Visit to a switchboard builder: hand-over to engineering

They need a plug-in fuse switch disconnector strip for outgoing feeders: three phases on NH3 links plus a switched neutral, with built-in metering. Their operators change links with the busbars live, and some cables are fed back from generators. The product therefore has to make the link safe to touch and stop people doing things in the wrong order.

**Fixed by the board**
- Four upright busbars, 5 mm thick at 50 mm pitch, order N, L1, L2, L3.
- Front field 590 mm wide and 250 mm high, between side guides. The left guide may be given a hole.
- Cables enter from the right: up to two 240 mm² per pole, M12 lugs.
- 24 V supply and an RS-485 bus.

**What it must do**
- 500 V AC, 630 A continuous, 55 kA conditional fault current, to IEC 60947-3; links to IEC 60269-2.
- Switched rarely, by anyone. Contact speed must not depend on the operator, and the hand force stays within 250 N.
- Neutral closes first and opens last.
- Access to links only in OFF; no plugging on or off in ON; no OFF indication with a welded contact.
- Up to three padlocks with 4 mm shackles in OFF.
- Current and voltage of every pole on the bus.

**Limits**
- 320 mm deep behind the front face; the handle may reach 170 mm into the aisle.
- 25 kg, so that two fitters can plug it in comfortably.
- IP41 at the front. The cubicle is ventilated without fans and can carry off 350 W per unit.

**Business**
About 3,000 a year. It is an upper-middle product: safety and rating sell it, but buyers do compare prices. We are a switchgear maker with moulding, metalwork and hand assembly. The volume pays for moulds, but not for a separate press tool for every heavy shape used once per unit.

## Design

**What the feeder has to survive**

Three loads set the design. The first is 630 A day and night: the links alone give off 3 × 48 = 144 W, so the copper must stay generous. The second is a fault, which the fuse clears while the closed contacts must not lift. The third is the operator, who may be slow, strong or careless.

Back-feed from generators means that a break on the busbar side alone leaves the link live. Every fuse therefore gets a break at both ends, and the neutral gets two as well: eight breaks in all.

**Three upright links in 250 mm**

An NH3 body is about 71 mm wide. Three links lying flat and stacked need 3 × 71 + 2 × 4 = 221 mm with partitions, which leaves 29 mm for outer walls, insulation and cooling air. Standing upright, side by side at 120 mm pitch, they leave a tier above z = 200 mm for the neutral link and space on the left for the drive.

The depth is layered: door, fuses, a 3 mm deck, switch, bars, plugs. Air rises from slots in the floor to slots in the top.

**One flat slide for eight breaks**

The links could ride in a moving cover and serve as the contacts. A spring would then have to throw three links of 0.95 kg each. Rotating contacts are the other choice, but the contact rows lie 112 mm apart, so each row would need its own shaft and a linkage between them.

One glass-filled nylon slide, 14 mm thick, reaches all eight breaks with a 26 mm stroke. Each break is a pair of copper fingers bridging two blades. Open, each phase finger stands 11 mm from the blade edges. The neutral fingers stand at 9.5 mm, so they make 1.5 mm earlier and break later.

**A spring between the hand and the contacts**

The lever turns 90 degrees. After 30 degrees of free travel it turns two drive plates, which compress the main spring from 68.7 to 56 mm. At about 57 N/mm and 80 mm free length, that is 24 × 57 = 1,370 N at dead centre.

The drive pin runs in a slot of a toothed sector and reaches the slot's end 11 degrees past dead centre. By then the spring has taken over, so the hand cannot set the contact speed unless the slide stalls. The torque of 25 to 34 N m on the sector's 80 mm radius gives 310 to 425 N at the rack. Sixteen fingers at about 62 N, with friction of 0.3, resist with 16 × 62 × 0.3 = 298 N. That is the limit, so the contacts are greased and must not run dry.

At 250 N, 34 N m needs a lever of at least 136 mm. The grip's centre lies 193 mm from the pivot: 34 / 0.193 = 176 N before friction.

**Lever on the door, force in the frame**

A lever on the housing would still work with the door open. On the door, it swings away from the drive plates, and nothing can be switched.

The push pin sits only 27 mm from the pivot, so it carries 34 / 0.027 = 1,260 N. A plastic door should not hold that. Forks in the steel side plates take the pivot force, and they release the pins in OFF.

**Interlocks that follow the contacts**

The flag and two interlock bolts are fixed to the slide. The green flag covers a printed ON face in OFF only, so a contact welded in ON cannot show green. In ON the flag's bolt lies 16 mm across a steel hook on the door. A second bolt stands 25.5 mm out of the left wall into the guide's hole, which stops plugging on or off.

For padlocks, a steel slide in the handle moves 7 mm into a pocket of the door that lies behind the hub in OFF only. Its three holes then line up with a 5 mm slot.

**Copper, grip and arcs**

Bars of 8 × 32 mm carry 630 / 256 = 2.5 A/mm², and 3.3 A/mm² in their 24 mm wide blades. A finger pair of 2 × 5 × 19 mm carries 3.3 A/mm², or about 4 across the dent of its fixing peg, and a plug jaw of 2 × 2.5 × 36 mm carries 3.5 A/mm². Bars and fingers are pure copper. The jaws must also spring, so they are hard CuCr1Zr with steel back-up clips. All contact copper is silver-plated.

At a let-through estimated at 46 kA, 260 to 410 N tries to lift a finger. The spring gives 62 N, iron yokes round each pair add about 230 N, and the fingers' mutual attraction adds about 170 N. These are estimates for the short-circuit test.

Each break draws two arcs in series, each in its own moulded chute with three steel splitters. The gas leaves behind the splitters and through the upper rear. A film barrier keeps it off the bars.

**Metering without mains on the door**

Hall sensors with built-in voltage dividers sit round the four load bars. Only extra-low voltage crosses the hinge to the board, which drives RS-485 and four lamps.

**Making 3,000 a year**

- **Mouldings:** housing, rear shell, slide and handle are PA6-GF30 V0; door and top strip are PC-ABS V0. They need even walls, mostly 2 to 4 mm, 0.6 degree draft and cored bosses. Faces where the mould halves shut on each other lean 3 degrees.
- **Heavy copper and steel plates:** each bar exists once per unit, so it is laser-cut and folded, with a 10 mm inside radius on 8 mm stock. The side plates, sector and rack are laser-cut too.
- **Repeated small pieces:** 48,000 fingers, 30,000 jaws and 144,000 splitters a year justify press tools. The yokes are sintered and the arc chutes compression-moulded.
- **Bought:** links, sensors, data plug, screws, washers, brushes and standard pins.

**Order of assembly**

1. Screw fixed contacts, jaws and neutral link to the deck; lay in the front chutes.
2. Load the slide with rack, fingers and springs, and lay it in from behind, in OFF.
3. Build the spring mechanism in a fixture, mesh it with the rack and screw it in.
4. Add the interlock bolt, rear chutes, barrier and flag.
5. Fit bars, sensors and plug jaws to the rear shell, then close the housing.
6. Fit hinge post, data plug and links; hang the assembled door, drive in the lock's second pin and lay the harness.
7. Fit terminal cover and top strip; test.

**Check against the brief**

- **Busbars, links:** met; four jaws at 50 mm pitch, NH3 clips 80 mm apart. **Front field:** 590 × 250 mm fills it without clearance; the builder must say what play the front needs, and door and top strip must be trimmed to suit.
- **Depth:** met, 285 mm of 320. **Handle reach:** met, 151 mm of 170, 30 degrees from OFF.
- **Mass:** met, 20.4 kg of 25.
- **Cables:** 18 mm of bolt is left for two lugs; to be tested with real ones.
- **Hand force:** about 200 N expected with friction; to be tested.
- **Contact speed:** not shown; 310 N leaves 4% over the contacts' 298 N, before slide and rack friction. Work out the whole stroke; a shortfall needs a stronger main spring.
- **Neutral sequence:** not shown; 0.3 mm of play at each of two fingers and two blades can take 1.2 of the 1.5 mm lead. Add the moulding tolerances and lengthen the lead to suit; timing to be tested.
- **Interlocks, indication, three padlocks:** met by the geometry, but the second bolt passes the field's edge by only 3.5 mm, so the guide's hole must be agreed with the builder; their strength, also against a welded contact, is to be tested.
- **Link safe to touch:** cut off at both ends in OFF; withstand voltage and finger safety with the door open are to be tested.
- **630 A, 500 V, 55 kA, operating life:** to be type-tested.
- **Heat:** about 300 W estimated against 350 W; to be tested.
- **Metering:** all four poles reach the bus, through one plug with the 24 V supply; accuracy to be tested.
- **IP41:** missed at the two lever slots. A 1 mm wire can part the brushes. Before release each slot needs a rigid closure that moves with its arm, and room for it has still to be found. The eight louvres narrow to 0.79 mm, because 0.99 mm would leave no real margin against a 1 mm probe; to be gauged on first samples. The drip test is also due.
- **Price:** not costed.

One weak spot I do not accept: the handle's plastic arms beside the hub have little or no margin at 250 N. Before release they must be reinforced with steel, insulated from the pivot and push pins, and pass a proof load. Where the steel can go has still to be worked out: each arm is 4.5 mm thick, lies against its bracket and has only 2.3 mm to spare in its slot. The model still lacks both this reinforcement and the rigid closures at the lever slots.

The others stay open. The grip does not fold and stands 125 mm out in OFF. The window sits below the links' labels, so ratings cannot be read through it. The buyer has yet to be asked about both. The handle's last few degrees home, the sector's play, the thrust washer's short guidance, the fuse jaws' temper and the module lid's catch all need trials on first samples, and a new spring, spacer, washer, temper or catch where they fail.

design.py (build123d, millimetres) builds the pieces and their assembly, and ends with product, the parts list, where each made piece names the folder of its shop programs. Its other words: bodies: what moves as one, the first standing still; joins: how the copies of a body hold; joints: a tree, each at 0 in the pose drawn; after: joints that move first; holds_by: the pair that keeps a setting, or hand, or load; stops: copies that meet at the end of a range; couples: gears, screws, belts and cables; followers: pushed along until they touch; springs: their two ends; order: each copy with the way it comes from, and how far; show: about six seconds of the product at work; stands: false if it is held, hung or bolted down; mounted: what a wall, door or bench holds; comes_out: pulls right out; pushed: stays until it is moved on; bends: pressed aside as the other moves; part_of: the larger machine; yearly: how many are made in a year; spec: the ratings, loads, sizes and flows of such a product; turn: leaves its place by turning; tools: tool points with their payload; harnesses: wires and cables with their ends, holds and runs, cut to length. Part 1 of 3:

FILE: design.py
"""Four-pole plug-in switch disconnector fuse for NH3 links, 630 A, 500 V, with a metering module. Drawn in OFF."""
from contextlib import contextmanager
from math import acos, atan2, cos, degrees, dist, pi, radians, sin, tan

from build123d import *


# ---- Sizes. The front is y = 0; a pair is (from, to), a box is two pairs on the axes of its face ----
WIDTH, HEIGHT, TIER = 590, 250, 200  # the neutral tier begins at TIER
WALL, RIM, RIB, DRAFT, PLAY = 3, 2.5, 4, 0.6, 0.3
COVE, ROOT, SMALL_ROOT = 1.5, 1, 0.75  # inside radii of the mouldings
SHUT_OFF = 3  # lean of the faces beside which a mould's halves shut on each other
BOSS, BOSS_GRIP, PILOT, CLEAR = 10, 19, 4, 5.5  # for 4.8 screws
SMALL_BOSS, SMALL_PILOT, SMALL_CLEAR = 8.5, 3.4, 4.5  # for 4.2 screws

# Housing
LEFT, RIGHT, FLOOR, TOP, FRONT, BACK = 22, 557, 8, 248, 30, 232
REAR_EDGE = [(224, FLOOR), (BACK, 24), (BACK, TIER), (218, TOP)]
FLANGE_Y, FLANGE_ENDS = (33, 36.3), (5, 585)
VENT_PITCH, VENT_W, TOP_VENT_Y, FLOOR_VENT_Y = 9, 4.5, (44, 95), (38, 80)
TOP_VENTS, FLOOR_VENTS = [(58.5, 11), (177, 18), (368, 21)], [(62, 11), (224, 11), (375, 1), (404, 9)]  # first x, count
BAR_VENTS, BAR_VENT_Y = [(177, 34)], (197, 217)  # air for the bars
SWITCH_VENTS, SWITCH_VENT_Y = [(249, 2), (369, 2)], (145, 190)  # air for the switch, between the arc chambers
SHELL_VENTS, SHELL_VENT_Z = [(130, 8)], (204, 242)  # its way out, away from operator and busbars
FIXING_HOLES = [(12, 209), (575, 209), (575, 25)]  # for the switchboard's M6 screws
TOP_HOLES = [(42, 97, 15), (48, 56, 9), (338, 114, 10), (341, 210, 10), (508, 211, 6), (414, 197, 4), (444, 197, 4),
             (429, 157, 4), (38, 211, 3.5), (45, 211, 3.5), (527, 211, 3.5), (534, 211, 3.5)]  # x, y, diameter
TOP_SLITS, TOP_SLIT = [(259, 145), (342, 145)], (27, 3.5)
LIFT_HOLE = [(39, 178), (39, 158), (57, 158), (110, 186), (110, 197), (50, 197), (50, 178)]
LIFT_POCKET = (118, 216)  # x of its wall, z of its floor
TONGUE = [(60, 0), (60, 39), (91, 69), (115, 69), (146, 39), (146, 0)]
SIDE_HOLES = [(159, 175, 74, 90), (221, 226, 193, 199), (60, 104, 196, 199.5), (203, 214, 242, TOP)]
SIDE_NOTCH = [(177, 222), (183, 222), (186, TOP), (173, TOP)]
CABLE_MOUTH, END_LUGS_Y = (56, BACK, 13, 240), (68, 207)
DECK = (130, 133)  # the wall between fuses and switch
PARTITIONS_X, PARTITION_TOP, END_WALL_X, SWITCH_WALL_X = (160, 246.5, 362), 186, 498.5, 492.5
POLE_WALLS_X, LINK_GUIDE, LINK_GUIDE_X, LINK_RAMP = (270, 395), (16, 5), -33, (66, 80, 3.6)
SHELL_SCREWS = [(40, 31), (40, 185), *[(x, 31) for x in POLE_WALLS_X], (175, 190), (326, 190), (522, 95), (522, 195)]
DRIVE_WINDOW, FLAG_SLOT, PLUG_HOLE = (55, 157.6, 107.5, 180.5), (364.5, 417, 106.3, 126), (40, 50, 42, 66)
LOOM, LOOM_Y, LOOM_Z, LOOM_RIBS_X = 6.4, 44, 228, (163, 226.5, 435.5)  # harness forks
LOOM_DROP, LOOM_RISE = (36, 209), (508, 145)

# Top strip, door and hinge post
CORNER, STEP_X, STEP = 7.5, 555, 4
STRIP_SCREWS = [(19.5, 225, 5), (570.5, 225, 5 + STEP)]  # x, z, y under the head
LOUVRE_X, LOUVRE_Z, LOUVRE_PITCH, LOUVRES, LOUVRE_RIBS_X = (87, 547), 208, 4.4, 8, range(116, 547, 50)
DOOR, DOOR_DEPTH, HINGE_RIM = (2, 588, 0, 199.5), 29.5, 17
HINGE, HINGE_PIN, KNUCKLES_Z = (DOOR[0] + CORNER, CORNER), 4, [(6.5, 15.5), (182, 191)]
HINGE_NOTCH = [(LEFT + 1, HINGE_RIM), (LEFT + 2, DOOR_DEPTH)]  # the step in the door's rim beside the post
POST_SCREWS, POST_SEAT_Y = [(13.5, z) for z in (35, 100, 165)], (30.2, 32.5)
GROOVES_Z, GROOVE_W, GROOVE_DEPTH = (3.5, 29.5, 68.5, 91, 106, 140, 194), 1.2, 0.8
WINDOW, LEDGE, LEDGE_Y, WINDOW_BARBS_X = (41, 552, 30.5, 67.5), 1.2, 12, (86.5, 226.5, 366.5, 506.5)
GATE_RECESS = (12, 0.5)  # width and depth; room for the stub of the window's gate
ARM_SLOTS = [(31.5, 184.5, 95, 101.8), (31.5, 184.5, 189.7, 196.5)]
LABEL, LABEL_T, FLAG_WINDOW = (62, 174, 148, 181), 0.2, (384, 401, 92.5, 104.5)
DOOR_BOSS_Y, DOOR_RIBS_Z, DOOR_FORKS_X, DOOR_LOOM = 13, (22, 75), (58, 195), (10, 82)
PANE_T, BRUSH_T, BRUSH_H = 0.5, 1.5, 15
HOOK, HOOK_SCREWS = (326, 360, 82, 116.5), [(336, 89.5), (336, 107.5)]
LOCK, LOCK_D, LOCK_STEM, LOCK_BORE, LOCK_SLEEVE_Y, LOCK_PIN, LOCK_PINS_Y = (570.5, 100), 23, 12, 5, 12, 4, (14.5, 31.7)
LOCK_SEAT_Y, KEEPER_Y, PADLOCK_POCKET = 10, (26.4, 29.4), (43, 48.4, 135.3, 156.7)

# Metering module
BEZEL, FACE, FACE_Y = (293, 410, 142, 186), (298, 404, 148, 180), -5
LAMPS, USB, SERVICE_PORT = [(312 + 19 * i, 156) for i in range(4)], (380, 171), (397.5, 164)
LID_PIVOT, LID_CATCH_X, LID_Y, LID_WALL, LID_HOLE = (301.5, -3.2), 399, (-8.7, -0.5), 1.5, 2.4
LID_ARM_X, LID_DOME, LID_NOTCH = (390, 401.5), (1.5, 0.8), 14  # the catches' arms; radius and height of their domes
BOARD, BOARD_Y, BOARD_SCREWS = (262, 408, 120, 193), (6, 7.6), [(306, 172), (386, 156)]
BOARD_PEGS = [(x, z) for x in (290, 404) for z in (129, 188)]
CASE_BACK, CASE_SCREWS, SENSOR_PLUGS = 21, [(417, 158), (285, 110)], ("J11", "J12", "J13", "J14")
CASE_MOUTH = (BOARD[0] - 5, BOARD[0] + 5, BOARD[2] + 1, BOARD[3] - 1)  # the plugs go in here

# Handle
PIVOT, SWING, ARM, ARM_T, HANDLE_Z = (108, 55), 90, 99, 4.5, (96, 196)
HUB_D, HUB_BORE, ARM_END_D, GRIP_TURN, GRIP_REACH, GRIP_W = 27, 20, 34, 15, 113, 22
GRIP_SLOTS, GRIP_PITCH, GRIP_SLOT = 11, 8.6, 4.8
PUSH_R, DOOR_PIN_AT, HANDLE_PIN, BRACKET_T, BRACKET_W = 27, (45, 197), 8, 3, 150
BRACKET_SCREWS = [(PIVOT[0] + dx, z) for dx in (-69, 69) for z in (117, 146, 175)]
HANDLE_SPRING = {"wire": 2, "outer": 15, "active_coils": 14, "free_length": 56}  # pulls over centre, 7 N at the grip
HANDLE_SPRING_Z, SPRING_TAB, SPRING_NECK, SPRING_GROOVE = 85, 45, 5, (6, 2.5)
SHACKLE_SLOT, PADLOCK_H, PADLOCK_TRAVEL = (-21, 56, 5), 20, 7  # the slot's place, length and width

# Snap mechanism
THROW, CRANK, ANCHOR, STROKE = 60, 60, 147, 26  # degrees of the drive plates; drive pin and anchor pin from the pivot
SIDE_Z, SIDE_T, DRIVE_T, SPRING_Z = (113, 175), 4, 4, 152.5  # SIDE_Z: the inner faces of the side plates
JOURNAL, SHOULDER, EAR_X, EAR_SCREW, TAIL_W = 10, 14, (30, 48), (39, 22), 41
GUIDE_W, GUIDE_SHOULDER, GUIDE_L, THRUST_T = 18.4, 21, 108, 3
MAIN_SPRING = {"wire": 5, "outer": 30, "active_coils": 7, "free_length": 80}  # 310 to 430 N at the rack
SLIDE_Y, SPINE, RACK_Z, TOWER_W, TOWER_H = (157, 171), (161.5, 482.5, 60, 128), (114, 128), 38.5, 26
TONGUES_X, TONGUE_W, STALK_X = (101, 137, 172), 14, 285
MODULE, SECTOR_R, SECTOR_T, SECTOR_TEETH, BACKLASH, PRESSURE_ANGLE = 2.5, 80, 8, 7, 0.4, 20
SLIDE_GUIDES = [(x, z) for x in (196, 436) for z in (70, 118)]
SLEEVES, SLEEVE_D, SLEEVE_WALL = [(142, 180.4), (60, 69)], 18, 4.5
BUFFER, BUFFER_T, OVERRUN = (13, 26), 8, 2.5
FLAG_ARM_X, FLAG_Z, FLAG_SCREW, FLAG_BOLT_X = (393.5, 401), (107, 124), (408, 116), 370
ON_FACE, ON_FACE_Y, ON_ROOT = (383.5, 401, 92, 105), 8, (382, 402.3, 72, FLAG_SLOT[2])
INTERLOCK, INTERLOCK_SCREWS = (22.5, 186, 76, 88), [(168, 82), (180, 82)]

# Current path
BAR_W, BAR_T, BAR_R, BOLT_HOLE = 32, 8, 10, 9
FUSES_X, FUSE_Z, CLIPS_APART, BLADE_T, BLADE_H, FUSE_BODY = (200, 320, 440), 122, 80, 6, 32, 75  # NH3 base, IEC 60269-2
NEUTRAL_X, NEUTRAL_ROW, NEUTRAL_LEAD = (266, 386), 194, 1.5  # the neutral makes first and breaks last
PLUGS_X, BUSBAR_T, PLUG_RISE, LUG_RISES = (270, 320, 370, 220), 5, 32, (64, 82)  # L1, L2, L3, N on 5 mm busbars at 50 mm
TERMINAL_X, TERMINALS_Z, TERMINAL_PITCH, TERMINAL_HOLE = 536, (70, 120, 170, 220), 50, 13.5  # M12 lugs, DIN 46235
FOOT_Y, FIXED_TIP, BAR_TIP, LOAD_Y, LINE_Y = 112, 153.5, 174.5, 200, BACK - BAR_T
BLADE_X, BLADE_CORNER, BLADE_BEVEL, BEVEL_L = (-16, 8), 6, (1, 25), 14  # a bevel is height and angle
JAW_RISE, JAW_T, JAW_BASE, JAW_BELLY, JAW_H, CONTACT_EAR, JAW_WIRE = 28, 3, 28, 22, 50, 24, 2
JAW_FLARE, PLUG_T, PLUG_W, PLUG_GAP = 2.4, 2.5, 36, 3
NUT_PLATE, JAW_BOLT = (16, 26, 8), 8
CLIP_Y, CLIP_PRONG, CLIP_LEG, CLIP_R = -37, 27, 13, 5
FINGER_W, FINGER_L, FINGER_T, FINGER_LIFT, OPEN_GAP = 19, 42, 5, 0.5, 11
FINGER_BEVEL, FINGER_PEG = (1.5, 20), (5, 2.5)  # the peg's diameter and height
YOKE_W, YOKE_L, YOKE_T, YOKE_GROOVE, YOKE_RIB_H = 29, 18, 5, 1.5, 12
CONTACT_SPRING = {"wire": 1.2, "outer": 10, "active_coils": 3, "free_length": 15}  # 62 N in ON
CHUTE, SPLITTERS_X, SPLITTER_T, SPLITTER_H, SPLITTER_NOTCH = (-19.5, 44, -21, 21), (10.5, 14, 17.5), 1.5, 38, 22
CHUTE_FLOOR, CHUTE_SCREW, CHUTE_END_X, EXHAUST_X, EXHAUST_Y = 135, (-27, 5), -21.5, (5.5, 22.5), 143
BARRIER, BARRIER_T = (163, 490, 12, 218), 0.75
SENSOR_X, SENSOR_H, SENSOR_D, SHROUD_SLOT_Y, SHROUD_END = (494.5, 512.5), 46, 26, 249, 285
PLUG_RIB_X, PLUG_RIB_Z, PLUG_RIB_L = 9.5, 109, 138
COVER, COVER_T, COVER_SCREWS = (502, 553, 48, 239.5), 2, [(542, 95), (542, 195)]

# Worked out
SLOPE = tan(radians(DRAFT))
LINE_ROW, LOAD_ROW = (FUSE_Z + s * (CLIPS_APART + BAR_W) / 2 - JAW_RISE for s in (-1, 1))
BREAKS = [(x, z) for x in FUSES_X for z in (LINE_ROW, LOAD_ROW)] + [(x, NEUTRAL_ROW) for x in NEUTRAL_X]
FINGERS = [(x + BLADE_X[1] + FINGER_W / 2 + OPEN_GAP - NEUTRAL_LEAD * (z == NEUTRAL_ROW), z) for x, z in BREAKS]
POLES, LINE_WAYS, LOAD_WAYS = ("L1", "L2", "L3", "N"), (1, 1, 1, -1), (-1, -1, 1, 1)  # a bar lies above or below its blade
JAWS = [(x, z + JAW_RISE) for x, z in BREAKS]
CONTACT_SCREWS = [(x + s * CONTACT_EAR, z) for (x, z), sides in zip(JAWS, [(-1, 1)] * 6 + [(-1,), (1,)]) for s in sides]
LINE_SCREWS = [[(x, z + way * rise) for rise in LUG_RISES] for x, (_, z), way in zip(PLUGS_X, BREAKS[::2], LINE_WAYS)]
LOAD_SCREWS = [[(198, 104), (476, 70)], [(345, 118), (450, 118)], [(476, 175)], [(414, 226), (450, 226)]]
BEND_END, BLADE_Y = BAR_R + BAR_T / 2, FOOT_Y - JAW_H + BLADE_H
FINGER_Z = BAR_T / 2 - FINGER_LIFT
CONTACT_FITTED = TOWER_H - WALL - FINGER_Z - FINGER_T - YOKE_T
SLIDE_MID, HANDLE_MID, HANDLE_HALF = sum(SLIDE_Y) / 2, sum(HANDLE_Z) / 2, (HANDLE_Z[1] - HANDLE_Z[0]) / 2
DRIVE_Z = (SIDE_Z[0] + PLAY, SIDE_Z[1] - PLAY - DRIVE_T)
BARRIER_Y, PUSH_PIN_Z = 2 * SLIDE_MID - DECK[1], (HANDLE_SPRING_Z - 8, HANDLE_Z[1])


def polar(radius, angle, about=(0, 0)):
    return about[0] + radius * cos(radians(angle)), about[1] + radius * sin(radians(angle))


def bearing(start, end):
    return degrees(atan2(end[1] - start[1], end[0] - start[0]))


def from_pivot(place):
    return place[0] - PIVOT[0], place[1] - PIVOT[1]


HUB, PUSH_PIN = (polar(r, 270 - SWING / 2, PIVOT) for r in (ARM, PUSH_R))
DOOR_PIN, SPRING_EYE = polar(*DOOR_PIN_AT, PIVOT), polar(SPRING_TAB + BRACKET_T / 2, 90, PIVOT)
PULL_ANGLE, HOOK_REACH = bearing(PUSH_PIN, SPRING_EYE), (SPRING_GROOVE[0] + HANDLE_SPRING["wire"]) / 2
PULL_ENDS = polar(-HOOK_REACH, PULL_ANGLE, PUSH_PIN), polar(HOOK_REACH, PULL_ANGLE, SPRING_EYE)
HANDLE_FITTED = round(dist(*PULL_ENDS), 2)
ARM_ANGLE = 90 - SWING / 2 + GRIP_TURN
DRIVE_PIN, ANCHOR_PIN = polar(CRANK, 90 - THROW / 2, PIVOT), polar(ANCHOR, 90, PIVOT)
GUIDE_ANGLE = bearing(ANCHOR_PIN, DRIVE_PIN)
SPRING_ENDS = polar(GUIDE_SHOULDER, GUIDE_ANGLE, ANCHOR_PIN), polar(-SHOULDER / 2 - THRUST_T, GUIDE_ANGLE, DRIVE_PIN)
MAIN_FITTED = round(dist(*SPRING_ENDS), 2)
SECTOR_SWING, SECTOR_Z = degrees(STROKE / SECTOR_R), DRIVE_Z[0] + DRIVE_T + 0.2
RACK_TEETH = [PIVOT[0] + STROKE / 2 + pi * MODULE * (i - SECTOR_TEETH / 2) for i in range(SECTOR_TEETH + 1)]
RACK_X, RACK_LINE = (RACK_TEETH[0] - WALL, TONGUES_X[-1] + TONGUE_W / 2), PIVOT[1] + SECTOR_R
EARS_Z = (SIDE_Z[0] - EAR_SCREW[1], SIDE_Z[1] + EAR_SCREW[1])
BUFFERS_X, BUFFER_Z = (SPINE[0] - BUFFER_T, SPINE[1]), EARS_Z[0]
AXLE_Z = (SIDE_Z[0] - SIDE_T - 1, SIDE_Z[1] + SIDE_T + 1)
GUIDE_Z = (SPRING_Z - DRIVE_T / 2 - 0.15, SPRING_Z + DRIVE_T / 2 + 0.15)
PRESS, BEARING, SECTOR_BORE = 0.04, JOURNAL + 0.15, SHOULDER + 0.1
PIVOT_GRIP, CLIP_GROOVE = 0.5 + ARM_T + BRACKET_T, (6, 0.75)  # wave washer, arm and bracket; DIN 6799
PIVOT_HEAD, PIVOT_L = (16, 2), PIVOT_GRIP + 3


# ---- Features ----
PLANES = {"X": Plane.YZ, "Y": Plane.XZ, "Z": Plane.XY}
OUT = Mode.SUBTRACT


@contextmanager
def pad(axis, start, end, lean=0, mode=Mode.ADD, within=None, root=0, nose=0):
    """Extrudes the sketch of its block along an axis; with lean (draft) it narrows from start to end.
    root is the radius in which it meets the piece, nose the radius round its end."""
    way = getattr(Axis, axis).direction
    with BuildSketch(Plane(way * start, PLANES[axis].x_dir, PLANES[axis].z_dir), mode=Mode.PRIVATE) as drawn:
        yield
    bodies = [Solid.extrude(face, way * (end - start)) for face in drawn.sketch.faces()]
    if lean:
        neutral = Plane(way * start, z_dir=way * (end - start))
        bodies = [b.draft([f for f in b.faces() if abs(f.normal_at().dot(way)) < 0.5], neutral, lean) for b in bodies]
    if nose:
        bodies = [b.fillet(nose, b.faces().sort_by(Axis((0, 0, 0), way * (end - start)))[-1].edges()) for b in bodies]
    add([b & within for b in bodies] if within else bodies, mode=mode)
    if root:
        round_root(root)


def round_root(radius):
    """Fillets the inside corners that the last feature made."""
    new, normals = set(edges(Select.LAST)), {}
    for face in faces():
        for edge in (e for e in face.edges() if e in new):
            normals.setdefault(edge, []).append(face.normal_at(edge @ 0.5))
    fillet([edge for edge, sides in normals.items() if sides[0].cross(sides[-1]).dot(edge % 0.5) < -0.5], radius)


def pocket(axis, start, end, lean=0, nose=0):
    return pad(axis, start, end, lean, OUT, nose=nose)


def rect(u0, u1, v0, v1, r=0, grow=0, mode=Mode.ADD):
    size = abs(u1 - u0) + 2 * grow, abs(v1 - v0) + 2 * grow
    with Locations(((u0 + u1) / 2, (v0 + v1) / 2)):
        RectangleRounded(*size, r, mode=mode) if r else Rectangle(*size, mode=mode)


def rects(places, width, height, mode=Mode.ADD):
    with Locations(*places):
        Rectangle(width, height, mode=mode)


def discs(places, diameter, mode=Mode.ADD):
    with Locations(*places):
        Circle(diameter / 2, mode=mode)


def slots(places, length, width, turn=0):
    with Locations(*places):
        SlotOverall(length, width, rotation=turn)


def outline(corners, r=0, mode=Mode.ADD):
    """A polygon; a corner's third number is its own radius."""
    face = Face(Wire.make_polygon([c[:2] for c in corners]))
    for u, v, radius in ((*c, r)[:3] for c in corners):
        if radius:
            face = face.fillet_2d(radius, [face.vertices().sort_by_distance((u, v, 0))[0]])
    add(face if face.normal_at().Z > 0 else -face, mode=mode)


def both_sides(half):
    return half + [(-u, *rest) for u, *rest in reversed(half)]


def bosses(places, start, end, depth, diameter=SMALL_BOSS, pilot=SMALL_PILOT, root=0):
    with pad("Y", start, end, DRAFT, root=root):
        discs(places, diameter + 2 * SLOPE * abs(end - start))
    with pocket("Y", end, end + (depth if start > end else -depth), DRAFT):
        discs(places, pilot + SLOPE * depth)


# ---- Housing ----
def housing_room(mouth, floor):
    with BuildPart() as room:
        with pad("Y", mouth, floor, DRAFT):
            rect(LEFT, RIGHT, FLOOR, TOP, grow=-RIM)
        at_deck = room.edges().filter_by_position(Axis.Y, floor - 1, floor + 1).sort_by(Axis.X)[:-1]  # flat at the cable mouth
        fillet(room.edges().filter_by(Axis.Y, tolerance=1) + at_deck, COVE)
    return room.part


def vents(groups):
    return [first + VENT_PITCH * i for first, count in groups for i in range(count)]


def vent_row(groups, span):
    slots([(x, sum(span) / 2) for x in vents(groups)], span[1] - span[0], VENT_W, 90)


def make_housing():
    inside, stop = (FLOOR + 1, TOP - 1), BUFFERS_X[0] - STROKE
    with BuildPart() as shell:
        with pad("X", LEFT, RIGHT):
            outline([(FRONT, FLOOR), *REAR_EDGE, (FRONT, TOP)])
        fillet(shell.edges().filter_by(Axis.Y).group_by(Axis.Z)[-1].sort_by(Axis.X)[0], WALL)
    with BuildPart() as housing:
        add(shell.part)
        add([housing_room(FRONT, DECK[0]), housing_room(BACK, DECK[1])], mode=OUT)
        with pad("Z", FLOOR, TOP - 8):  # flanges for hinge post, lock and top strip
            for side, sunk, tip in zip((LEFT, RIGHT), (LEFT + 1, RIGHT - 1), FLANGE_ENDS):
                outline([(sunk, FLANGE_Y[0]), (tip, FLANGE_Y[0]), (tip, FLANGE_Y[1] - SLOPE * abs(tip - side)), (side, FLANGE_Y[1], ROOT),
                         (side, FLANGE_Y[1] + WALL), (sunk, FLANGE_Y[1] + WALL)])
        with pad("Y", FLANGE_Y[0], POST_SEAT_Y[0], DRAFT):
            for _, z in POST_SCREWS:
                rect(FLANGE_ENDS[0], LEFT - WALL, z - 7.5, z + 7.5)
        with pad("Y", FLANGE_Y[0], KEEPER_Y[0], DRAFT):
            rect(RIGHT - 2, FLANGE_ENDS[1] - 1, LOCK[1] - 17.5, LOCK[1] + 17.5)
        add(flange_recesses(), mode=OUT)
        for x, z, y in STRIP_SCREWS:
            with pad("Y", FLANGE_Y[0], y + WALL, DRAFT):
                discs([(x, z)], BOSS - 0.1)
        with pad("Y", DECK[0], FRONT + 4, DRAFT, root=ROOT):  # fuse bays and harness forks
            for x in PARTITIONS_X:
                rect(x - RIB / 2, x + RIB / 2, inside[0], PARTITION_TOP)
            rect(END_WALL_X - RIB / 2, END_WALL_X + RIB / 2, *inside)
            for x in LOOM_RIBS_X:
                rect(x - RIB / 2, x + RIB / 2, LOOM_Z - 11, inside[1])
            rect(LEFT + 1, LOOM_DROP[0] + 11, LOOM_DROP[1] - RIB / 2, LOOM_DROP[1] + RIB / 2)
            rect(END_WALL_X, LOOM_RISE[0] + 8, LOOM_RISE[1] - RIB / 2, LOOM_RISE[1] + RIB / 2)
        with pad("Y", DECK[1], LOAD_Y, DRAFT, root=ROOT):  # wall between switch and terminals; the load bars lie on its edge
            rect(SWITCH_WALL_X - RIB / 2, SWITCH_WALL_X + RIB / 2, *inside)
        with pad("Y", DECK[1], BARRIER_Y, DRAFT, root=ROOT):  # walls between the poles' line sides
            for x in POLE_WALLS_X:
                rect(x - RIB / 2, x + RIB / 2, inside[0], SPINE[2] - 2)
        with pad("Y", DECK[1], LOAD_Y + BAR_T - 0.5, DRAFT, root=ROOT):  # wall between mechanism and switch
            for span in ((inside[0], SPINE[2] - 2), (SPINE[3] + 2, EARS_Z[1] + RIB)):
                rect(PARTITIONS_X[0] - RIB / 2, PARTITIONS_X[0] + RIB / 2, *span)
        with pad("Y", DECK[1], BACK, DRAFT, root=ROOT):  # barriers between the terminals
            for z in TERMINALS_Z:
                rect(SWITCH_WALL_X - 1, RIGHT - 1, z - (TERMINAL_PITCH + RIB) / 2, z - (TERMINAL_PITCH - RIB) / 2)
        with pad("Y", DECK[1], BACK, DRAFT, within=shell.part, root=ROOT):  # closed pocket under the lifting hole
            rect(LEFT + 1, LIFT_POCKET[0] + RIB, LIFT_POCKET[1] - RIB, LIFT_POCKET[1])
            rect(LIFT_POCKET[0], LIFT_POCKET[0] + RIB, LIFT_POCKET[1], inside[1])
        with pad("Y", DECK[0], FOOT_Y + BAR_T, DRAFT, root=ROOT):  # seats of the fixed contacts
            rects([(x + s * 13, z) for x, z in JAWS for s in (-1, 1)], WALL, 24)
            rects([(x + s * 17, z) for x, z in JAWS for s in (-1, 1)], 8, WALL)
        add(on_post(DECK[0]))
        round_root(ROOT)
        guides = [(s, FUSE_Z + s * (FUSE_BODY + PLAY) / 2) for s in (-1, 1)]
        with BuildPart(mode=Mode.PRIVATE) as ribs:  # their ramps centre a link before its blades meet the jaws
            with pad("Y", DECK[0], LINK_RAMP[0], DRAFT):
                rects([(x + LINK_GUIDE_X, z + s * LINK_GUIDE[1] / 2) for x in FUSES_X for s, z in guides], *LINK_GUIDE)
            with pocket("X", LEFT, RIGHT):
                for s, z in guides:
                    outline([(LINK_RAMP[0], z), (LINK_RAMP[1], z), (LINK_RAMP[0], z + s * LINK_RAMP[2])])
        add(ribs.part)
        round_root(SMALL_ROOT)
        add(on_post(DECK[1], RIM), mode=OUT)
        bosses(CONTACT_SCREWS, DECK[0], FOOT_Y + BAR_T, 13, BOSS, PILOT, ROOT)
        with pad("Y", DECK[1], SLIDE_Y[0] - 1, DRAFT, root=ROOT):  # beams under the mechanism
            for z, end in zip(EARS_Z, (175, PARTITIONS_X[0])):
                rect(LEFT + 1, end, z - RIB / 2, z + RIB / 2)
        with pad("Y", DECK[1], SLIDE_Y[1] - 0.5, DRAFT, root=ROOT / 2):  # the slide's buffer lands here in ON
            rect(stop - 42, stop, BUFFER_Z - RIB / 2, BUFFER_Z + RIB / 2)
            rects([(stop - RIB / 2, BUFFER_Z)], RIB, BUFFER[1] + 2)
        bosses(ear_screws(), DECK[1], SLIDE_Y[0] - 1, SLIDE_Y[0] - 1 - DECK[0], BOSS, PILOT, ROOT)
        with pad("Y", DECK[1], DECK[1] + 12, DRAFT):
            discs(COVER_SCREWS, SMALL_BOSS)
        with pocket("Y", DECK[0], DECK[0] + 12, DRAFT):
            discs(COVER_SCREWS, SMALL_PILOT + 0.1)
        with pad("Y", DECK[1], SLIDE_Y[0] - PLAY, DRAFT, root=ROOT):  # the slide runs on these shoulders
            rects(SLIDE_GUIDES, WALL, 17)
        bosses(SLIDE_GUIDES, DECK[1], SLIDE_Y[1] + PLAY, 20, BOSS, PILOT, ROOT)
        bosses(SHELL_SCREWS, DECK[1], BACK, 20, 12, PILOT, ROOT)
        with pocket("Y", DECK[0], SLIDE_Y[1] - BOSS_GRIP, DRAFT):  # long bosses are cored from the front
            discs(SLIDE_GUIDES, 6)
        with pocket("Y", DECK[0], BACK - BOSS_GRIP, DRAFT):
            discs(SHELL_SCREWS, 9)
        with pocket("Y", DECK[0] - COVE, DECK[1] + COVE):
            blade_slots(BREAKS, PLAY, PLAY)
            discs(chute_screws(1), SMALL_CLEAR)
            for window in (DRIVE_WINDOW, FLAG_SLOT):
                rect(*window)
            for z in TERMINALS_Z:  # for a socket spanner and the sensor's leads
                rect(END_WALL_X + RIB, RIGHT - 6, z - 17, z + 17, r=3)
        with pocket("Y", 0, FLANGE_Y[1]):
            flange_holes()
        with pocket("Z", TOP, TOP - RIB):
            for x in vents(TOP_VENTS):  # slots stop short of the top strip's tongue
                start = TOP_VENT_Y[0] + max(0, min(x - TONGUE[1][0] + 2, TONGUE[4][0] - x + 2, TONGUE[2][1] - TONGUE[1][1]))
                slots([(x, (start + TOP_VENT_Y[1]) / 2)], TOP_VENT_Y[1] - start, VENT_W, 90)
            for x, y, diameter in TOP_HOLES:
                discs([(x, y)], diameter)
            slots(TOP_SLITS, *TOP_SLIT)
            outline(LIFT_HOLE, 3)
            outline([(x, y + 2 * PLAY) for x, y in TONGUE], 12)
            rect(LEFT + WALL, LEFT + 11, SIDE_NOTCH[0][0], SIDE_NOTCH[1][0])
        with pocket("Z", FLOOR, FLOOR + RIB):
            vent_row(FLOOR_VENTS, FLOOR_VENT_Y)
            vent_row(BAR_VENTS, BAR_VENT_Y)
            vent_row(SWITCH_VENTS, SWITCH_VENT_Y)
        with pocket("X", LEFT, LEFT + RIB):
            for hole in SIDE_HOLES:
                rect(*hole)
            outline(SIDE_NOTCH)
        with pocket("X", RIGHT, RIGHT - RIB):
            rect(*CABLE_MOUTH)
            rect(*PLUG_HOLE)
        with pad("X", RIGHT, RIGHT + 16, DRAFT):  # lugs for the switchboard's cable shroud
            for y in END_LUGS_Y:
                rect(y, y + WALL, CABLE_MOUTH[3], TOP)
        with pocket("X", LOOM_RIBS_X[0] - RIB, END_WALL_X + RIB):
            fork_mouth(LOOM_Y, LOOM_Z, 180)
        for (x, z), bundle in ((LOOM_DROP, LOOM), (LOOM_RISE, LOOM - 0.8)):
            with pocket("Z", z - RIB, z + RIB):
                fork_mouth(x, LOOM_Y, 270, bundle)
    return housing.part


def flange_holes():
    discs([s[:2] for s in STRIP_SCREWS], PILOT)
    discs(POST_SCREWS, SMALL_CLEAR)
    discs(FIXING_HOLES, 6.6)
    discs([LOCK], LOCK_STEM + 2)
    rects([LOCK], 6.5, 27)


def flange_recesses():
    """They keep the post's screw heads and the lock's tail off the face that seats on the switchboard"""
    with BuildPart() as room:
        with pad("X", FLANGE_ENDS[0], POST_SCREWS[0][0] + 4.2, DRAFT):
            for _, z in POST_SCREWS:
                rect(POST_SEAT_Y[1], FLANGE_Y[1] + 1, z - 5, z + 5)
        with pad("X", FLANGE_ENDS[1], RIGHT, DRAFT):
            rect(KEEPER_Y[1], FLANGE_Y[1] + WALL, LOCK[1] - 15, LOCK[1] + 15)
    return room.part


def on_post(root, wall=0):
    """Its end bears the printed red I, which the green flag covers in OFF only: a broken flag shows ON"""
    with BuildPart() as post:
        for y, box in ((root, ON_ROOT), (ON_FACE_Y + wall, ON_FACE)):
            with BuildSketch(Plane.XZ.offset(-y)):
                rect(*box, r=ROOT * bool(wall), grow=-wall)
        loft()
    return post.part


def blade_slots(places, beside, above):
    rects([(x + sum(BLADE_X) / 2, z) for x, z in places], BLADE_X[1] - BLADE_X[0] + 2 * beside, BAR_T + 2 * above)


def chute_screws(side):  # from the front (1) or from behind (-1)
    return [(x + CHUTE_SCREW[0], z + side * CHUTE_SCREW[1]) for x, z in BREAKS]


def fork_mouth(u, v, toward, bundle=LOOM):
    """A notch that the harness is pressed into."""
    slots([polar(7, toward, (u, v))], 14 + bundle, bundle, toward)


def ear_screws():
    return [(PIVOT[0] + s * EAR_SCREW[0], z) for z in (SIDE_Z[0] - EAR_SCREW[1], SIDE_Z[1] + EAR_SCREW[1]) for s in (-1, 1)]


def plugs():
    return [(x, z + way * PLUG_RISE) for x, (_, z), way in zip(PLUGS_X, BREAKS[::2], LINE_WAYS)]


def shrouds(wall=0):
    """The plug shrouds, or the rooms in them; they taper beside the busbar's slot."""
    with BuildPart() as body:
        for end, lean in ((BACK, -DRAFT), (SHROUD_END, SHUT_OFF)):
            with pad("Y", SHROUD_SLOT_Y, end, lean):
                for x, z in plugs():
                    rect(x - 15, x + 15, z - 23, z + 23, r=WALL + wall, grow=wall)
    return body.part


def make_rear_shell():
    seat = LOAD_Y + BAR_T
    with BuildPart() as room:
        with pad("X", LEFT, RIGHT):
            outline([(FRONT, FLOOR), *[(y + 1, z) for y, z in REAR_EDGE], (FRONT, TOP)])
    with BuildPart() as shell:
        with pad("X", LEFT, RIGHT):
            outline(REAR_EDGE + [(y + WALL, z) for y, z in reversed(REAR_EDGE)])
        with pad("Y", BACK + 1, seat, DRAFT, within=room.part, root=ROOT):
            discs(sum(LOAD_SCREWS, []), BOSS + 0.6)
            rects([(x + dx, z) for x, z in BREAKS[::2] for dx in (BLADE_X[0] - 1.7, BLADE_X[1] + 1.7)], WALL, 15)  # channels for the line blades
            rects(sum(LOAD_SCREWS, []), WALL, 26)
            for z in TERMINALS_Z:  # sockets hold the bolt heads
                rect(SENSOR_X[1] + PLAY, TERMINAL_X, z - WALL / 2, z + WALL / 2)
                with Locations((TERMINAL_X, z)):
                    Circle(14)
                    RegularPolygon(9, 6, major_radius=False, mode=OUT)
            rects([(SWITCH_WALL_X, z) for z in TERMINALS_Z], WALL, BAR_W + 4)  # press the load bars on the housing
            rects([(x + 25, 80) for x in PLUGS_X[:2]], WALL, 74)  # barriers between the line bars
            rects([(x, 110) for x in (60, 160)], WALL, 160)  # stiffeners
        with pad("Y", BACK + 1, seat + 8, DRAFT, within=room.part, root=ROOT):  # keep the bolts from being pushed back
            discs([(TERMINAL_X, z) for z in TERMINALS_Z], 5)
        with pocket("Y", seat, seat + 14, DRAFT):
            discs(sum(LOAD_SCREWS, []), PILOT + 0.1)
        add(shrouds(RIM))
        round_root(ROOT)
        with pad("Y", BACK + WALL, BACK + 14, DRAFT, root=SMALL_ROOT):  # ribs take the force of plugging in
            rects([(x + s * PLUG_RIB_X, PLUG_RIB_Z) for x in PLUGS_X for s in (-1, 1)], WALL, PLUG_RIB_L)
        with pad("Y", BACK + WALL, BACK + 14.5, DRAFT):
            discs(sum(LINE_SCREWS, []), BOSS + PLAY)
        add(shrouds(), mode=OUT)
        with pocket("Y", SHROUD_END, SHROUD_SLOT_Y, DRAFT):  # the busbar's way through each shroud
            rects(plugs(), BUSBAR_T + 1.5, 52)
        with pocket("Z", FLOOR, TOP):  # and its lead-in
            for x in PLUGS_X:
                outline([(x - 7, SHROUD_END), (x, SHROUD_END - 10), (x + 7, SHROUD_END)])
        with pocket("Y", BACK, BACK + 12):
            discs(sum(LINE_SCREWS, []), PILOT)
            discs(SHELL_SCREWS, CLEAR)
        with pocket("Y", BACK + WALL, seat + 16, DRAFT):  # cored from behind, with a floor that insulates the screw
            discs(sum(LOAD_SCREWS, []), CLEAR)
        with pad("Y", BACK + WALL, BACK + 11, DRAFT):  # locating pin
            discs([(LEFT + RIM, 56)], RIB)
        with pocket("Y", BACK + WALL, REAR_EDGE[-1][0], DRAFT):
            vent_row(SHELL_VENTS, SHELL_VENT_Z)
    return shell.part


def make_terminal_cover():  # lies on the deck and shuts its four windows
    with BuildPart() as cover:
        with pad("Y", DECK[0] - COVER_T, DECK[0]):
            rect(*COVER, r=4)
            discs(COVER_SCREWS, SMALL_CLEAR, OUT)
            rects([(COVER[0], z) for z in TERMINALS_Z], 20, 8, OUT)  # for the sensors' leads
            rects([(COVER[0], LOOM_RISE[1])], 32, RIB + 2 * ROOT + 1, OUT)
    return cover.part


def make_barrier():  # parts the arc chambers' room from the bare bars
    with BuildPart() as barrier:
        with pad("Y", BARRIER_Y, BARRIER_Y + BARRIER_T):
            rect(*BARRIER, r=4)
        with pocket("Y", BARRIER_Y, BARRIER_Y + BARRIER_T):
            blade_slots(BREAKS[::2], 1, 1)
            blade_slots(BREAKS[1::2], 1, 2.5)
            discs(chute_screws(-1), SMALL_CLEAR)
            discs([(x, z) for x, z in SHELL_SCREWS if BARRIER[0] < x < BARRIER[1]], 13.5)
    return barrier.part


def make_hinge_post():
    x0, _, z0, z1 = DOOR
    with BuildPart() as post:
        with pad("Y", FLANGE_Y[0], HINGE_RIM + 0.5, DRAFT):
            rect(x0, LEFT - PLAY, z0, z1)
        with pocket("Z", z0, z1):  # the door's rim sweeps through here
            discs([HINGE], 25.2)
        for za, zb in KNUCKLES_Z:
            add(knuckle(za, zb, 0))
        with pocket("Y", FLANGE_Y[0], HINGE_RIM + 5, DRAFT, nose=ROOT):
            rect(x0, LEFT - PLAY, z0, z1, r=COVE, grow=-RIM)
        for za, zb in KNUCKLES_Z:
            add(knuckle(za, zb, RIM), mode=OUT)
        bosses(POST_SCREWS, HINGE_RIM + 5, POST_SEAT_Y[0], 12)
        with pocket("Z", z0, z1):
            discs([HINGE], HINGE_PIN + 0.2)
    return post.part


def knuckle(z0, z1, inset):
    with BuildPart() as body:
        with pad("Y", FLANGE_Y[0], inset, DRAFT):
            rect(DOOR[0], DOOR[0] + 2 * CORNER, z0, z1, grow=-inset)
        fillet(body.edges().filter_by(Axis.Z).group_by(Axis.Y)[0], CORNER - 0.5 - inset)
    return body.part


# ---- Front ----
def front_body(box, depth, hollow=False):
    """The form that door and top strip share: a round left corner and a set-back right end; or the room in it."""
    face = WALL * hollow
    with BuildPart() as body:
        with pad("Y", depth, face, DRAFT):
            rect(*box, grow=-RIM * hollow)
        if hollow:  # the knuckles' windows open through this wall
            draft(body.faces().sort_by(Axis.X)[0], Plane.XZ.offset(-depth), SHUT_OFF)
        fillet(body.edges().filter_by(Axis.Z).group_by(Axis.Y)[0].sort_by(Axis.X)[0], CORNER - face)
        with pocket("Z", 0, HEIGHT):
            x = STEP_X - 2 * hollow
            outline([(x, face), (x + STEP / 2, face + STEP), (WIDTH, face + STEP), (WIDTH, face)])
        if hollow:
            fillet(body.edges() - body.faces().sort_by(Axis.Y)[-1].edges(), ROOT)
    return body.part


STRIP = (0, WIDTH, TIER + PLAY, HEIGHT)


def make_top_strip():
    ribs = [(x, (TIER + HEIGHT) / 2) for x in LOUVRE_RIBS_X]
    with BuildPart() as plan:
        with pad("Z", TIER, HEIGHT):
            outline([(x, y, 12 * (y > 0)) for x, y in TONGUE])
    with BuildPart() as strip:
        add(front_body(STRIP, FRONT))
        add(front_body(STRIP, FRONT, True), mode=OUT)
        with pad("Y", WALL, TONGUE[2][1], DRAFT, within=plan.part):
            rect(TONGUE[0][0], TONGUE[-1][0], TOP - 2.6, TOP + 0.5)
        with pad("Y", WALL, WALL + 8, DRAFT, root=SMALL_ROOT):
            rects(ribs, 2, HEIGHT - TIER - WALL)
        with pocket("Y", 0, WALL, 15):  # louvres narrow to 0.8 mm, for IP4X
            for i in range(LOUVRES):
                rect(*LOUVRE_X, LOUVRE_Z + i * LOUVRE_PITCH - 1.2, LOUVRE_Z + i * LOUVRE_PITCH + 1.2)
        with pad("Y", WALL, WALL - 0.5):  # lands carry the ribs' fillets across the louvres
            rects(ribs, 2 + 2 * ROOT, HEIGHT - TIER - WALL)
        for x, z, y in STRIP_SCREWS:
            with pad("Y", y - 3, y + WALL, DRAFT, root=SMALL_ROOT):
                discs([(x, z)], 19)
            with pocket("Y", y - 5, y, DRAFT):
                discs([(x, z)], 13.5)
            with pocket("Y", y, y + WALL):
                discs([(x, z)], CLEAR)
    return strip.part


def make_door():
    x0, x1, z0, z1 = DOOR
    with BuildPart() as door:
        add(front_body(DOOR, DOOR_DEPTH))
        add(front_body(DOOR, DOOR_DEPTH, True), mode=OUT)
        with pocket("Z", z0, z1):
            outline([(0, HINGE_RIM), *HINGE_NOTCH, (0, DOOR_DEPTH)])
        for z in GROOVES_Z:
            with pocket("Z", z - GROOVE_W / 2, z + GROOVE_W / 2):
                rect(0, STEP_X + 2, -1, FRONT)
                rect(x0 + 1, WIDTH, GROOVE_DEPTH, 2 * FRONT, r=CORNER - GROOVE_DEPTH, mode=OUT)
        with pad("Y", 1.5, HINGE_RIM - 3, DRAFT, within=front_body(DOOR, DOOR_DEPTH)):  # inner hinge lugs
            rects([(HINGE[0] + 2, z) for z in (KNUCKLES_Z[0][1] + 2.4, KNUCKLES_Z[1][0] - 2.4)], 16, RIB)
        with pocket("Y", 0, HINGE_RIM, DRAFT):
            for span in KNUCKLES_Z:
                rect(0, x0 + 2 * CORNER, *span, grow=0.4)
        with pocket("Z", z0, z1):
            discs([HINGE], HINGE_PIN)
        with pad("Y", WALL, DOOR_DEPTH - 0.5, DRAFT, root=ROOT):  # stiffeners
            for z in DOOR_RIBS_Z:
                rect(30, STEP_X - 5, z - 1.2, z + 1.2)
        with pad("Y", WALL, WALL + 8, DRAFT, root=SMALL_ROOT):
            for x in (440, 500):
                rect(x - 1, x + 1, DOOR_RIBS_Z[1], z1 - 2)
        for end, root in ((WINDOW[1] - WALL, ROOT), (WINDOW[1], 0)):  # the window's ledge; its fillet stops short of the step
            with pad("Y", WALL, LEDGE_Y, DRAFT, root=root):
                rect(WINDOW[0], end, *WINDOW[2:], grow=LEDGE)
        with pocket("Y", 0, WALL):
            for opening in (WINDOW, FLAG_WINDOW, *ARM_SLOTS):
                rect(*opening)
            rects([(sum(WINDOW[:2]) / 2, WINDOW[2])], GATE_RECESS[0], 2 * GATE_RECESS[1])
            rect(*FACE, grow=0.2)
            rects([(x, sum(FACE[2:]) / 2) for x in (LID_PIVOT[0], LID_CATCH_X)], 3.5, FACE[3] - FACE[2] + 4)  # the lid's pips pass
        with pocket("Y", WALL, LEDGE_Y, -DRAFT):
            rect(*WINDOW, grow=-LEDGE)
        with pocket("Y", DOOR_DEPTH, WALL, DRAFT):  # a flat seat for the upper brush
            rect(ARM_SLOTS[1][0] - WALL, ARM_SLOTS[1][1] + WALL, ARM_SLOTS[1][2], z1 - RIM)
        with pad("Y", 0, -1.5):
            rect(*BEZEL, r=2)
            rect(*BEZEL, grow=-2, mode=OUT)
        with pad("Y", WALL, 9, DRAFT):
            rect(*PADLOCK_POCKET, grow=RIM)
        bosses(BRACKET_SCREWS + HOOK_SCREWS + CASE_SCREWS, WALL, DOOR_BOSS_Y, 11.3, root=SMALL_ROOT)
        with pocket("Y", 0, 9 - RIM, DRAFT):  # behind the handle's hub in OFF
            rect(*PADLOCK_POCKET)
        with pad("Y", WALL, BOARD_Y[0]):
            discs(BOARD_PEGS, WALL)
        with pad("Y", WALL, 22, DRAFT, root=SMALL_ROOT):  # harness forks; the second runs on as a beam beside the bracket
            for x, top in zip(DOOR_FORKS_X, (DOOR_LOOM[1] + 8, z1 - 2)):
                rect(x - RIM / 2, x + RIM / 2, DOOR_RIBS_Z[1], top)
        with pocket("X", DOOR_FORKS_X[0] - RIB, DOOR_FORKS_X[1] + RIB):
            fork_mouth(*DOOR_LOOM, 0)
        with pad("Y", STEP + WALL, LOCK_SLEEVE_Y, DRAFT):  # the lock's seat and stop
            discs([LOCK], LOCK_D + 4.5)
        with pad("Y", STEP + WALL, LOCK_PINS_Y[0] + 2, DRAFT):
            discs([LOCK], LOCK_D + 2.5)
            discs([LOCK], LOCK_STEM + 7.5, OUT)
            rect(LOCK[0] + 1.95, WIDTH, LOCK[1] + 1.95, HEIGHT, mode=Mode.INTERSECT)
        with pocket("Y", STEP, LOCK_SEAT_Y, DRAFT):
            discs([LOCK], LOCK_D + 1.2)
        with pocket("Y", STEP, LOCK_SLEEVE_Y):
            discs([LOCK], LOCK_STEM + PLAY)
        with pocket("Y", STEP, STEP + GROOVE_DEPTH):  # marks the open position
            discs([(LOCK[0], LOCK[1] + 18)], WALL)
    return door.part


def make_window():
    catch = LEDGE_Y + 0.2
    with BuildPart() as pane:
        with pad("Y", 0.5, WALL):
            rect(WINDOW[0] + 0.45, WINDOW[1] - 0.45, *WINDOW[2:], grow=-0.15)  # end play for the mouldings' shrinkage
        for x in WINDOW_BARBS_X:
            with pad("X", x - 6, x + 6):
                for z, s in ((WINDOW[2], -1), (WINDOW[3], 1)):
                    barb = [(WALL, 3), (WALL, 1.5), (catch, 1.5), (catch, 0.65), (catch + 0.6, 0.65), (catch + 3, 1.7), (catch + 3, 2.7)]
                    outline([(y, z - s * inset) for y, inset in barb])
    return pane.part


def make_label():
    with BuildPart() as label:
        with pad("Y", -LABEL_T, 0):
            rect(*LABEL, r=1)
    return label.part


def make_flag_pane():
    with BuildPart() as pane:
        with pad("Y", WALL, WALL + PANE_T):
            rect(*FLAG_WINDOW, r=2, grow=4)
    return pane.part


def key_bits():  # a double-bit key
    Circle(4)
    Rectangle(16, 2.5)


def make_lock(drilled=True):
    tail = FLANGE_Y[1] - PLAY
    with BuildPart() as lock:
        with pad("Y", LOCK_SEAT_Y, STEP, DRAFT):
            Circle(LOCK_D / 2)
        with pad("Y", LOCK_SEAT_Y, tail, DRAFT):
            Circle(LOCK_STEM / 2)
        with pocket("Y", STEP, LOCK_SEAT_Y - 1.2, DRAFT):
            key_bits()
            Circle(1.5, mode=OUT)
        with pocket("Y", LOCK_SEAT_Y, STEP + RIM, DRAFT):
            Circle(LOCK_D / 2 - 2)
            Circle(LOCK_STEM / 2, mode=OUT)
            Rectangle(LOCK_D, 7, mode=OUT)
        with pocket("Y", tail, STEP + 7.5, DRAFT):
            Circle(LOCK_BORE / 2)
        if drilled:
            with pocket("X", -LOCK_STEM, LOCK_STEM):
                discs([(y, 0) for y in LOCK_PINS_Y], LOCK_PIN)
    return lock.part


def make_door_hook():  # in ON the flag's bolt lies in front of it
    with BuildPart() as hook:
        with pad("Y", DOOR_BOSS_Y, DOOR_BOSS_Y + BRACKET_T):
            rect(*HOOK, r=3)
            discs(HOOK_SCREWS, SMALL_CLEAR, OUT)
    return hook.part


# ---- Metering module ----
def make_module_face():
    with BuildPart() as face:
        with pad("Y", WALL, FACE_Y, DRAFT):
            rect(*FACE, r=1)
        fillet(face.edges().group_by(Axis.Y)[0], 0.5)
        with pad("Y", WALL, WALL + 2):
            rect(*FACE, r=2, grow=RIM)
        with pad("Z", FACE[2] - 1.7, FACE[3] + 1.7):  # the lid's pivots and domed catches
            discs([LID_PIVOT], LID_HOLE - 0.2)
        with Locations(*[(LID_CATCH_X, LID_PIVOT[1], z + s * (LID_DOME[0] - LID_DOME[1])) for z, s in zip(FACE[2:], (1, -1))]):
            Sphere(LID_DOME[0])
        with pocket("Y", WALL + 2, FACE_Y + 2, DRAFT, nose=ROOT):
            rect(*FACE, r=1.5, grow=-2)
        bosses(BOARD_SCREWS, FACE_Y + 2, BOARD_Y[0], 9, 6, 2.3, SMALL_ROOT)
        with pocket("Y", FACE_Y, FACE_Y + 2):
            discs(LAMPS, 2.5)
            rects([USB], 11.5, 9)  # takes the body of a Mini-B plug
            slots([SERVICE_PORT], 22, 4, 90)
    return face.part


def make_module_lid():
    x0, x1, z0, z1 = FACE
    reach = LID_Y[1] - LID_PIVOT[1]
    with BuildPart() as lid:
        with pad("Y", LID_Y[1], LID_Y[0], DRAFT):
            rect(x0 - 10, x1, z0, z1, r=2.5, grow=0.25 + LID_WALL)
        with pocket("Y", LID_Y[1], LID_Y[0] + LID_WALL, DRAFT, nose=LID_WALL / 2):
            rect(x0 - 10, x1, z0, z1, r=1, grow=0.25)
        with pad("Z", 0, HEIGHT, mode=Mode.INTERSECT):  # the hinge end is open and rounded
            outline([(LID_PIVOT[0] + LID_PIVOT[1], LID_Y[0]), (WIDTH, LID_Y[0]), (WIDTH, LID_Y[1]), (LID_PIVOT[0] - reach, LID_Y[1], reach)])
            discs([LID_PIVOT, (LID_CATCH_X, LID_PIVOT[1])], LID_HOLE, OUT)
        start, tip = LID_ARM_X
        for x, depth in ((start, LID_Y[0] + LID_WALL + 1), (tip, LID_Y[1])):  # slits make a spring arm of each catch
            with pocket("Y", LID_Y[0], depth, DRAFT):
                for z in (z0 - 1, z1 + 1):
                    rect(x, tip + 1.2, z - 2, z + 2)
        with pocket("Y", LID_Y[1], FACE_Y, DRAFT):  # notch for a fingernail
            rects([(x1, (z0 + z1) / 2)], 6, LID_NOTCH)
    return lid.part


def make_board():
    with BuildPart() as board:
        with pad("Z", 0, BOARD_Y[1] - BOARD_Y[0]):  # the top side looks to the rear
            rect(BOARD[0], BOARD[1], -BOARD[2], -BOARD[3], r=2)
            discs([(x, -z) for x, z in BOARD_SCREWS], 3.2, OUT)
    return board.part


def case_ears():
    (xa, za), (xb, zb) = CASE_SCREWS
    rect(BOARD[1], xa + 6, za - 7, za + 7, r=2)
    rect(xb - 7, xb + 7, zb - 6, BOARD[2], r=2)


def make_module_case():
    with BuildPart() as case:
        with pad("Y", WALL, CASE_BACK, DRAFT, nose=RIM):
            rect(*BOARD, r=3, grow=2.7)
        with pad("Y", DOOR_BOSS_Y, DOOR_BOSS_Y + BRACKET_T):
            case_ears()
            discs(CASE_SCREWS, SMALL_CLEAR, OUT)
        with pocket("Y", WALL, CASE_BACK - 2, DRAFT, nose=ROOT):
            rect(*BOARD, r=COVE, grow=0.7)
        with pocket("Y", WALL, CASE_BACK - 2, SHUT_OFF):
            rect(*CASE_MOUTH)
        with pad("Y", CASE_BACK - 2, BOARD_Y[1], DRAFT, root=SMALL_ROOT):
            discs(BOARD_PEGS, 3.5)
    return case.part


# ---- Handle and snap mechanism ----
def crown(z0, z1, turn=0):
    """Draft for the handle's plates: they thin from their middle line to both edges."""
    with BuildPart() as body:
        with pad("Y", -150, 150):
            outline([(0, z0), (40, z0 + 0.6), (40, z1 - 0.6), (0, z1), (-40, z1 - 0.6), (-40, z0 + 0.6)])
    return body.part.rotate(Axis.Z, turn)

def make_handle():
    top, under, half, hub = HANDLE_HALF, HANDLE_HALF - ARM_T, GRIP_W / 2, HUB_D / 2
    pivot, bar = polar(ARM, ARM_ANGLE), -GRIP_REACH + 12
    flank = 90 + degrees(atan2((ARM_END_D - HUB_D) / 2, ARM))
    ribs = [(bar, GRIP_PITCH * (i - GRIP_SLOTS // 2)) for i in range(GRIP_SLOTS)]
    with BuildPart() as handle:
        with pad("Z", under, top, within=crown(under, top, ARM_ANGLE - 90)):  # arm
            Circle(hub)
            discs([pivot], ARM_END_D)
            outline([polar(hub, ARM_ANGLE + flank), polar(hub, ARM_ANGLE - flank),
                     polar(ARM_END_D / 2, ARM_ANGLE - flank, pivot), polar(ARM_END_D / 2, ARM_ANGLE + flank, pivot)])
        with pad("Z", under, top, within=crown(under, top)):  # cheek of the grip
            outline([(-hub, 0), (-half, -GRIP_REACH, 9), (half, -GRIP_REACH, 9), (half, -35, 2), (-8, -14), (-8, 0)])
        with pad("Z", under - 2, top - RIM, within=crown(under - 2, top - RIM)):  # sunk neck between them
            outline([(-11, 0), (-11, -15), (0, -38), (half - 1, -37.5), (half - 1, 0)])
        with pad("Z", 0, under + 1):  # hub with its flat and web, and the grip
            Circle(hub)
            rect(-hub, 0, -8, 0)
            rect(-1.5, 1.5, -28, 0)
            rect(1 - half, half - 1, bar - half, bar + half, r=8)
        with pocket("Z", top, PADLOCK_H / 2 + WALL, DRAFT):
            Circle(HUB_BORE / 2)
        with pocket("Z", top, under):
            discs([pivot], HANDLE_PIN + 0.2)
            discs([polar(ARM - PUSH_R, ARM_ANGLE)], HANDLE_PIN - PRESS)
        mirror(about=Plane.XY)
        with pocket("X", -2, 2):
            slots([(SHACKLE_SLOT[0], 0)], *SHACKLE_SLOT[1:], 90)
        with pocket("X", hub, WALL / 2, DRAFT):  # the padlock slide's channel and boss
            Rectangle(HUB_D + 2, PADLOCK_H + 2 * PLAY)
        for floor, width in ((-5.5, 20), (-9.5, 13)):
            with pocket("X", WALL / 2, floor, DRAFT):
                Rectangle(width, PADLOCK_H)
                Rectangle(width, WALL, mode=OUT)
                Rectangle(WALL, PADLOCK_H, mode=OUT)
                Circle(HANDLE_PIN / 2, mode=OUT)
        with pad("X", WALL / 2, WALL / 2 + BRACKET_T + 0.5, DRAFT):
            Circle(HANDLE_PIN / 2)
        with pocket("X", WALL / 2 + BRACKET_T + 0.5, -9, DRAFT):
            Circle(SMALL_PILOT / 2 + 0.05)
        with pocket("X", half, 0, DRAFT):
            rects(ribs, GRIP_W + 2, GRIP_SLOT)
        with pocket("X", half, -7, DRAFT):
            rects(ribs, 14, GRIP_SLOT)
    return handle.part


def make_padlock_slide():
    """In OFF its nose can be pushed into the door; only then do its holes line up with the handle's slot and take padlocks."""
    nose, shoulder, eyes = HUB_D / 2 + 1, -HUB_D / 2 - PADLOCK_TRAVEL, SHACKLE_SLOT[0] - PADLOCK_TRAVEL
    corners = both_sides([(PADLOCK_H / 2, nose, 2), (PADLOCK_H / 2, shoulder, 0), (26, shoulder, 2), (26, eyes - 4, 4), (8, eyes - 10, 20)])
    with BuildPart() as slide:
        with pad("X", WALL / 2, WALL / 2 + BRACKET_T):
            outline([(y, z, r) for z, y, r in corners])
        with pocket("X", 0, HUB_D):
            discs([(eyes, z) for z in (-15, 0, 15)], CLEAR)
            slots([(-PADLOCK_TRAVEL / 2, 0)], PADLOCK_TRAVEL + HANDLE_PIN, HANDLE_PIN + PLAY)
    return slide.part


def angle_section(corner, legs, thickness, radius):
    """A bent section: its outer corner, and how far its two legs reach from there."""
    (u, v), (a, b) = corner, legs
    du, dv = (thickness if a > 0 else -thickness), (thickness if b > 0 else -thickness)
    outline([(u, v, radius + thickness), (u + a, v), (u + a, v + dv), (u + du, v + dv, radius), (u + du, v + b), (u, v + b)])
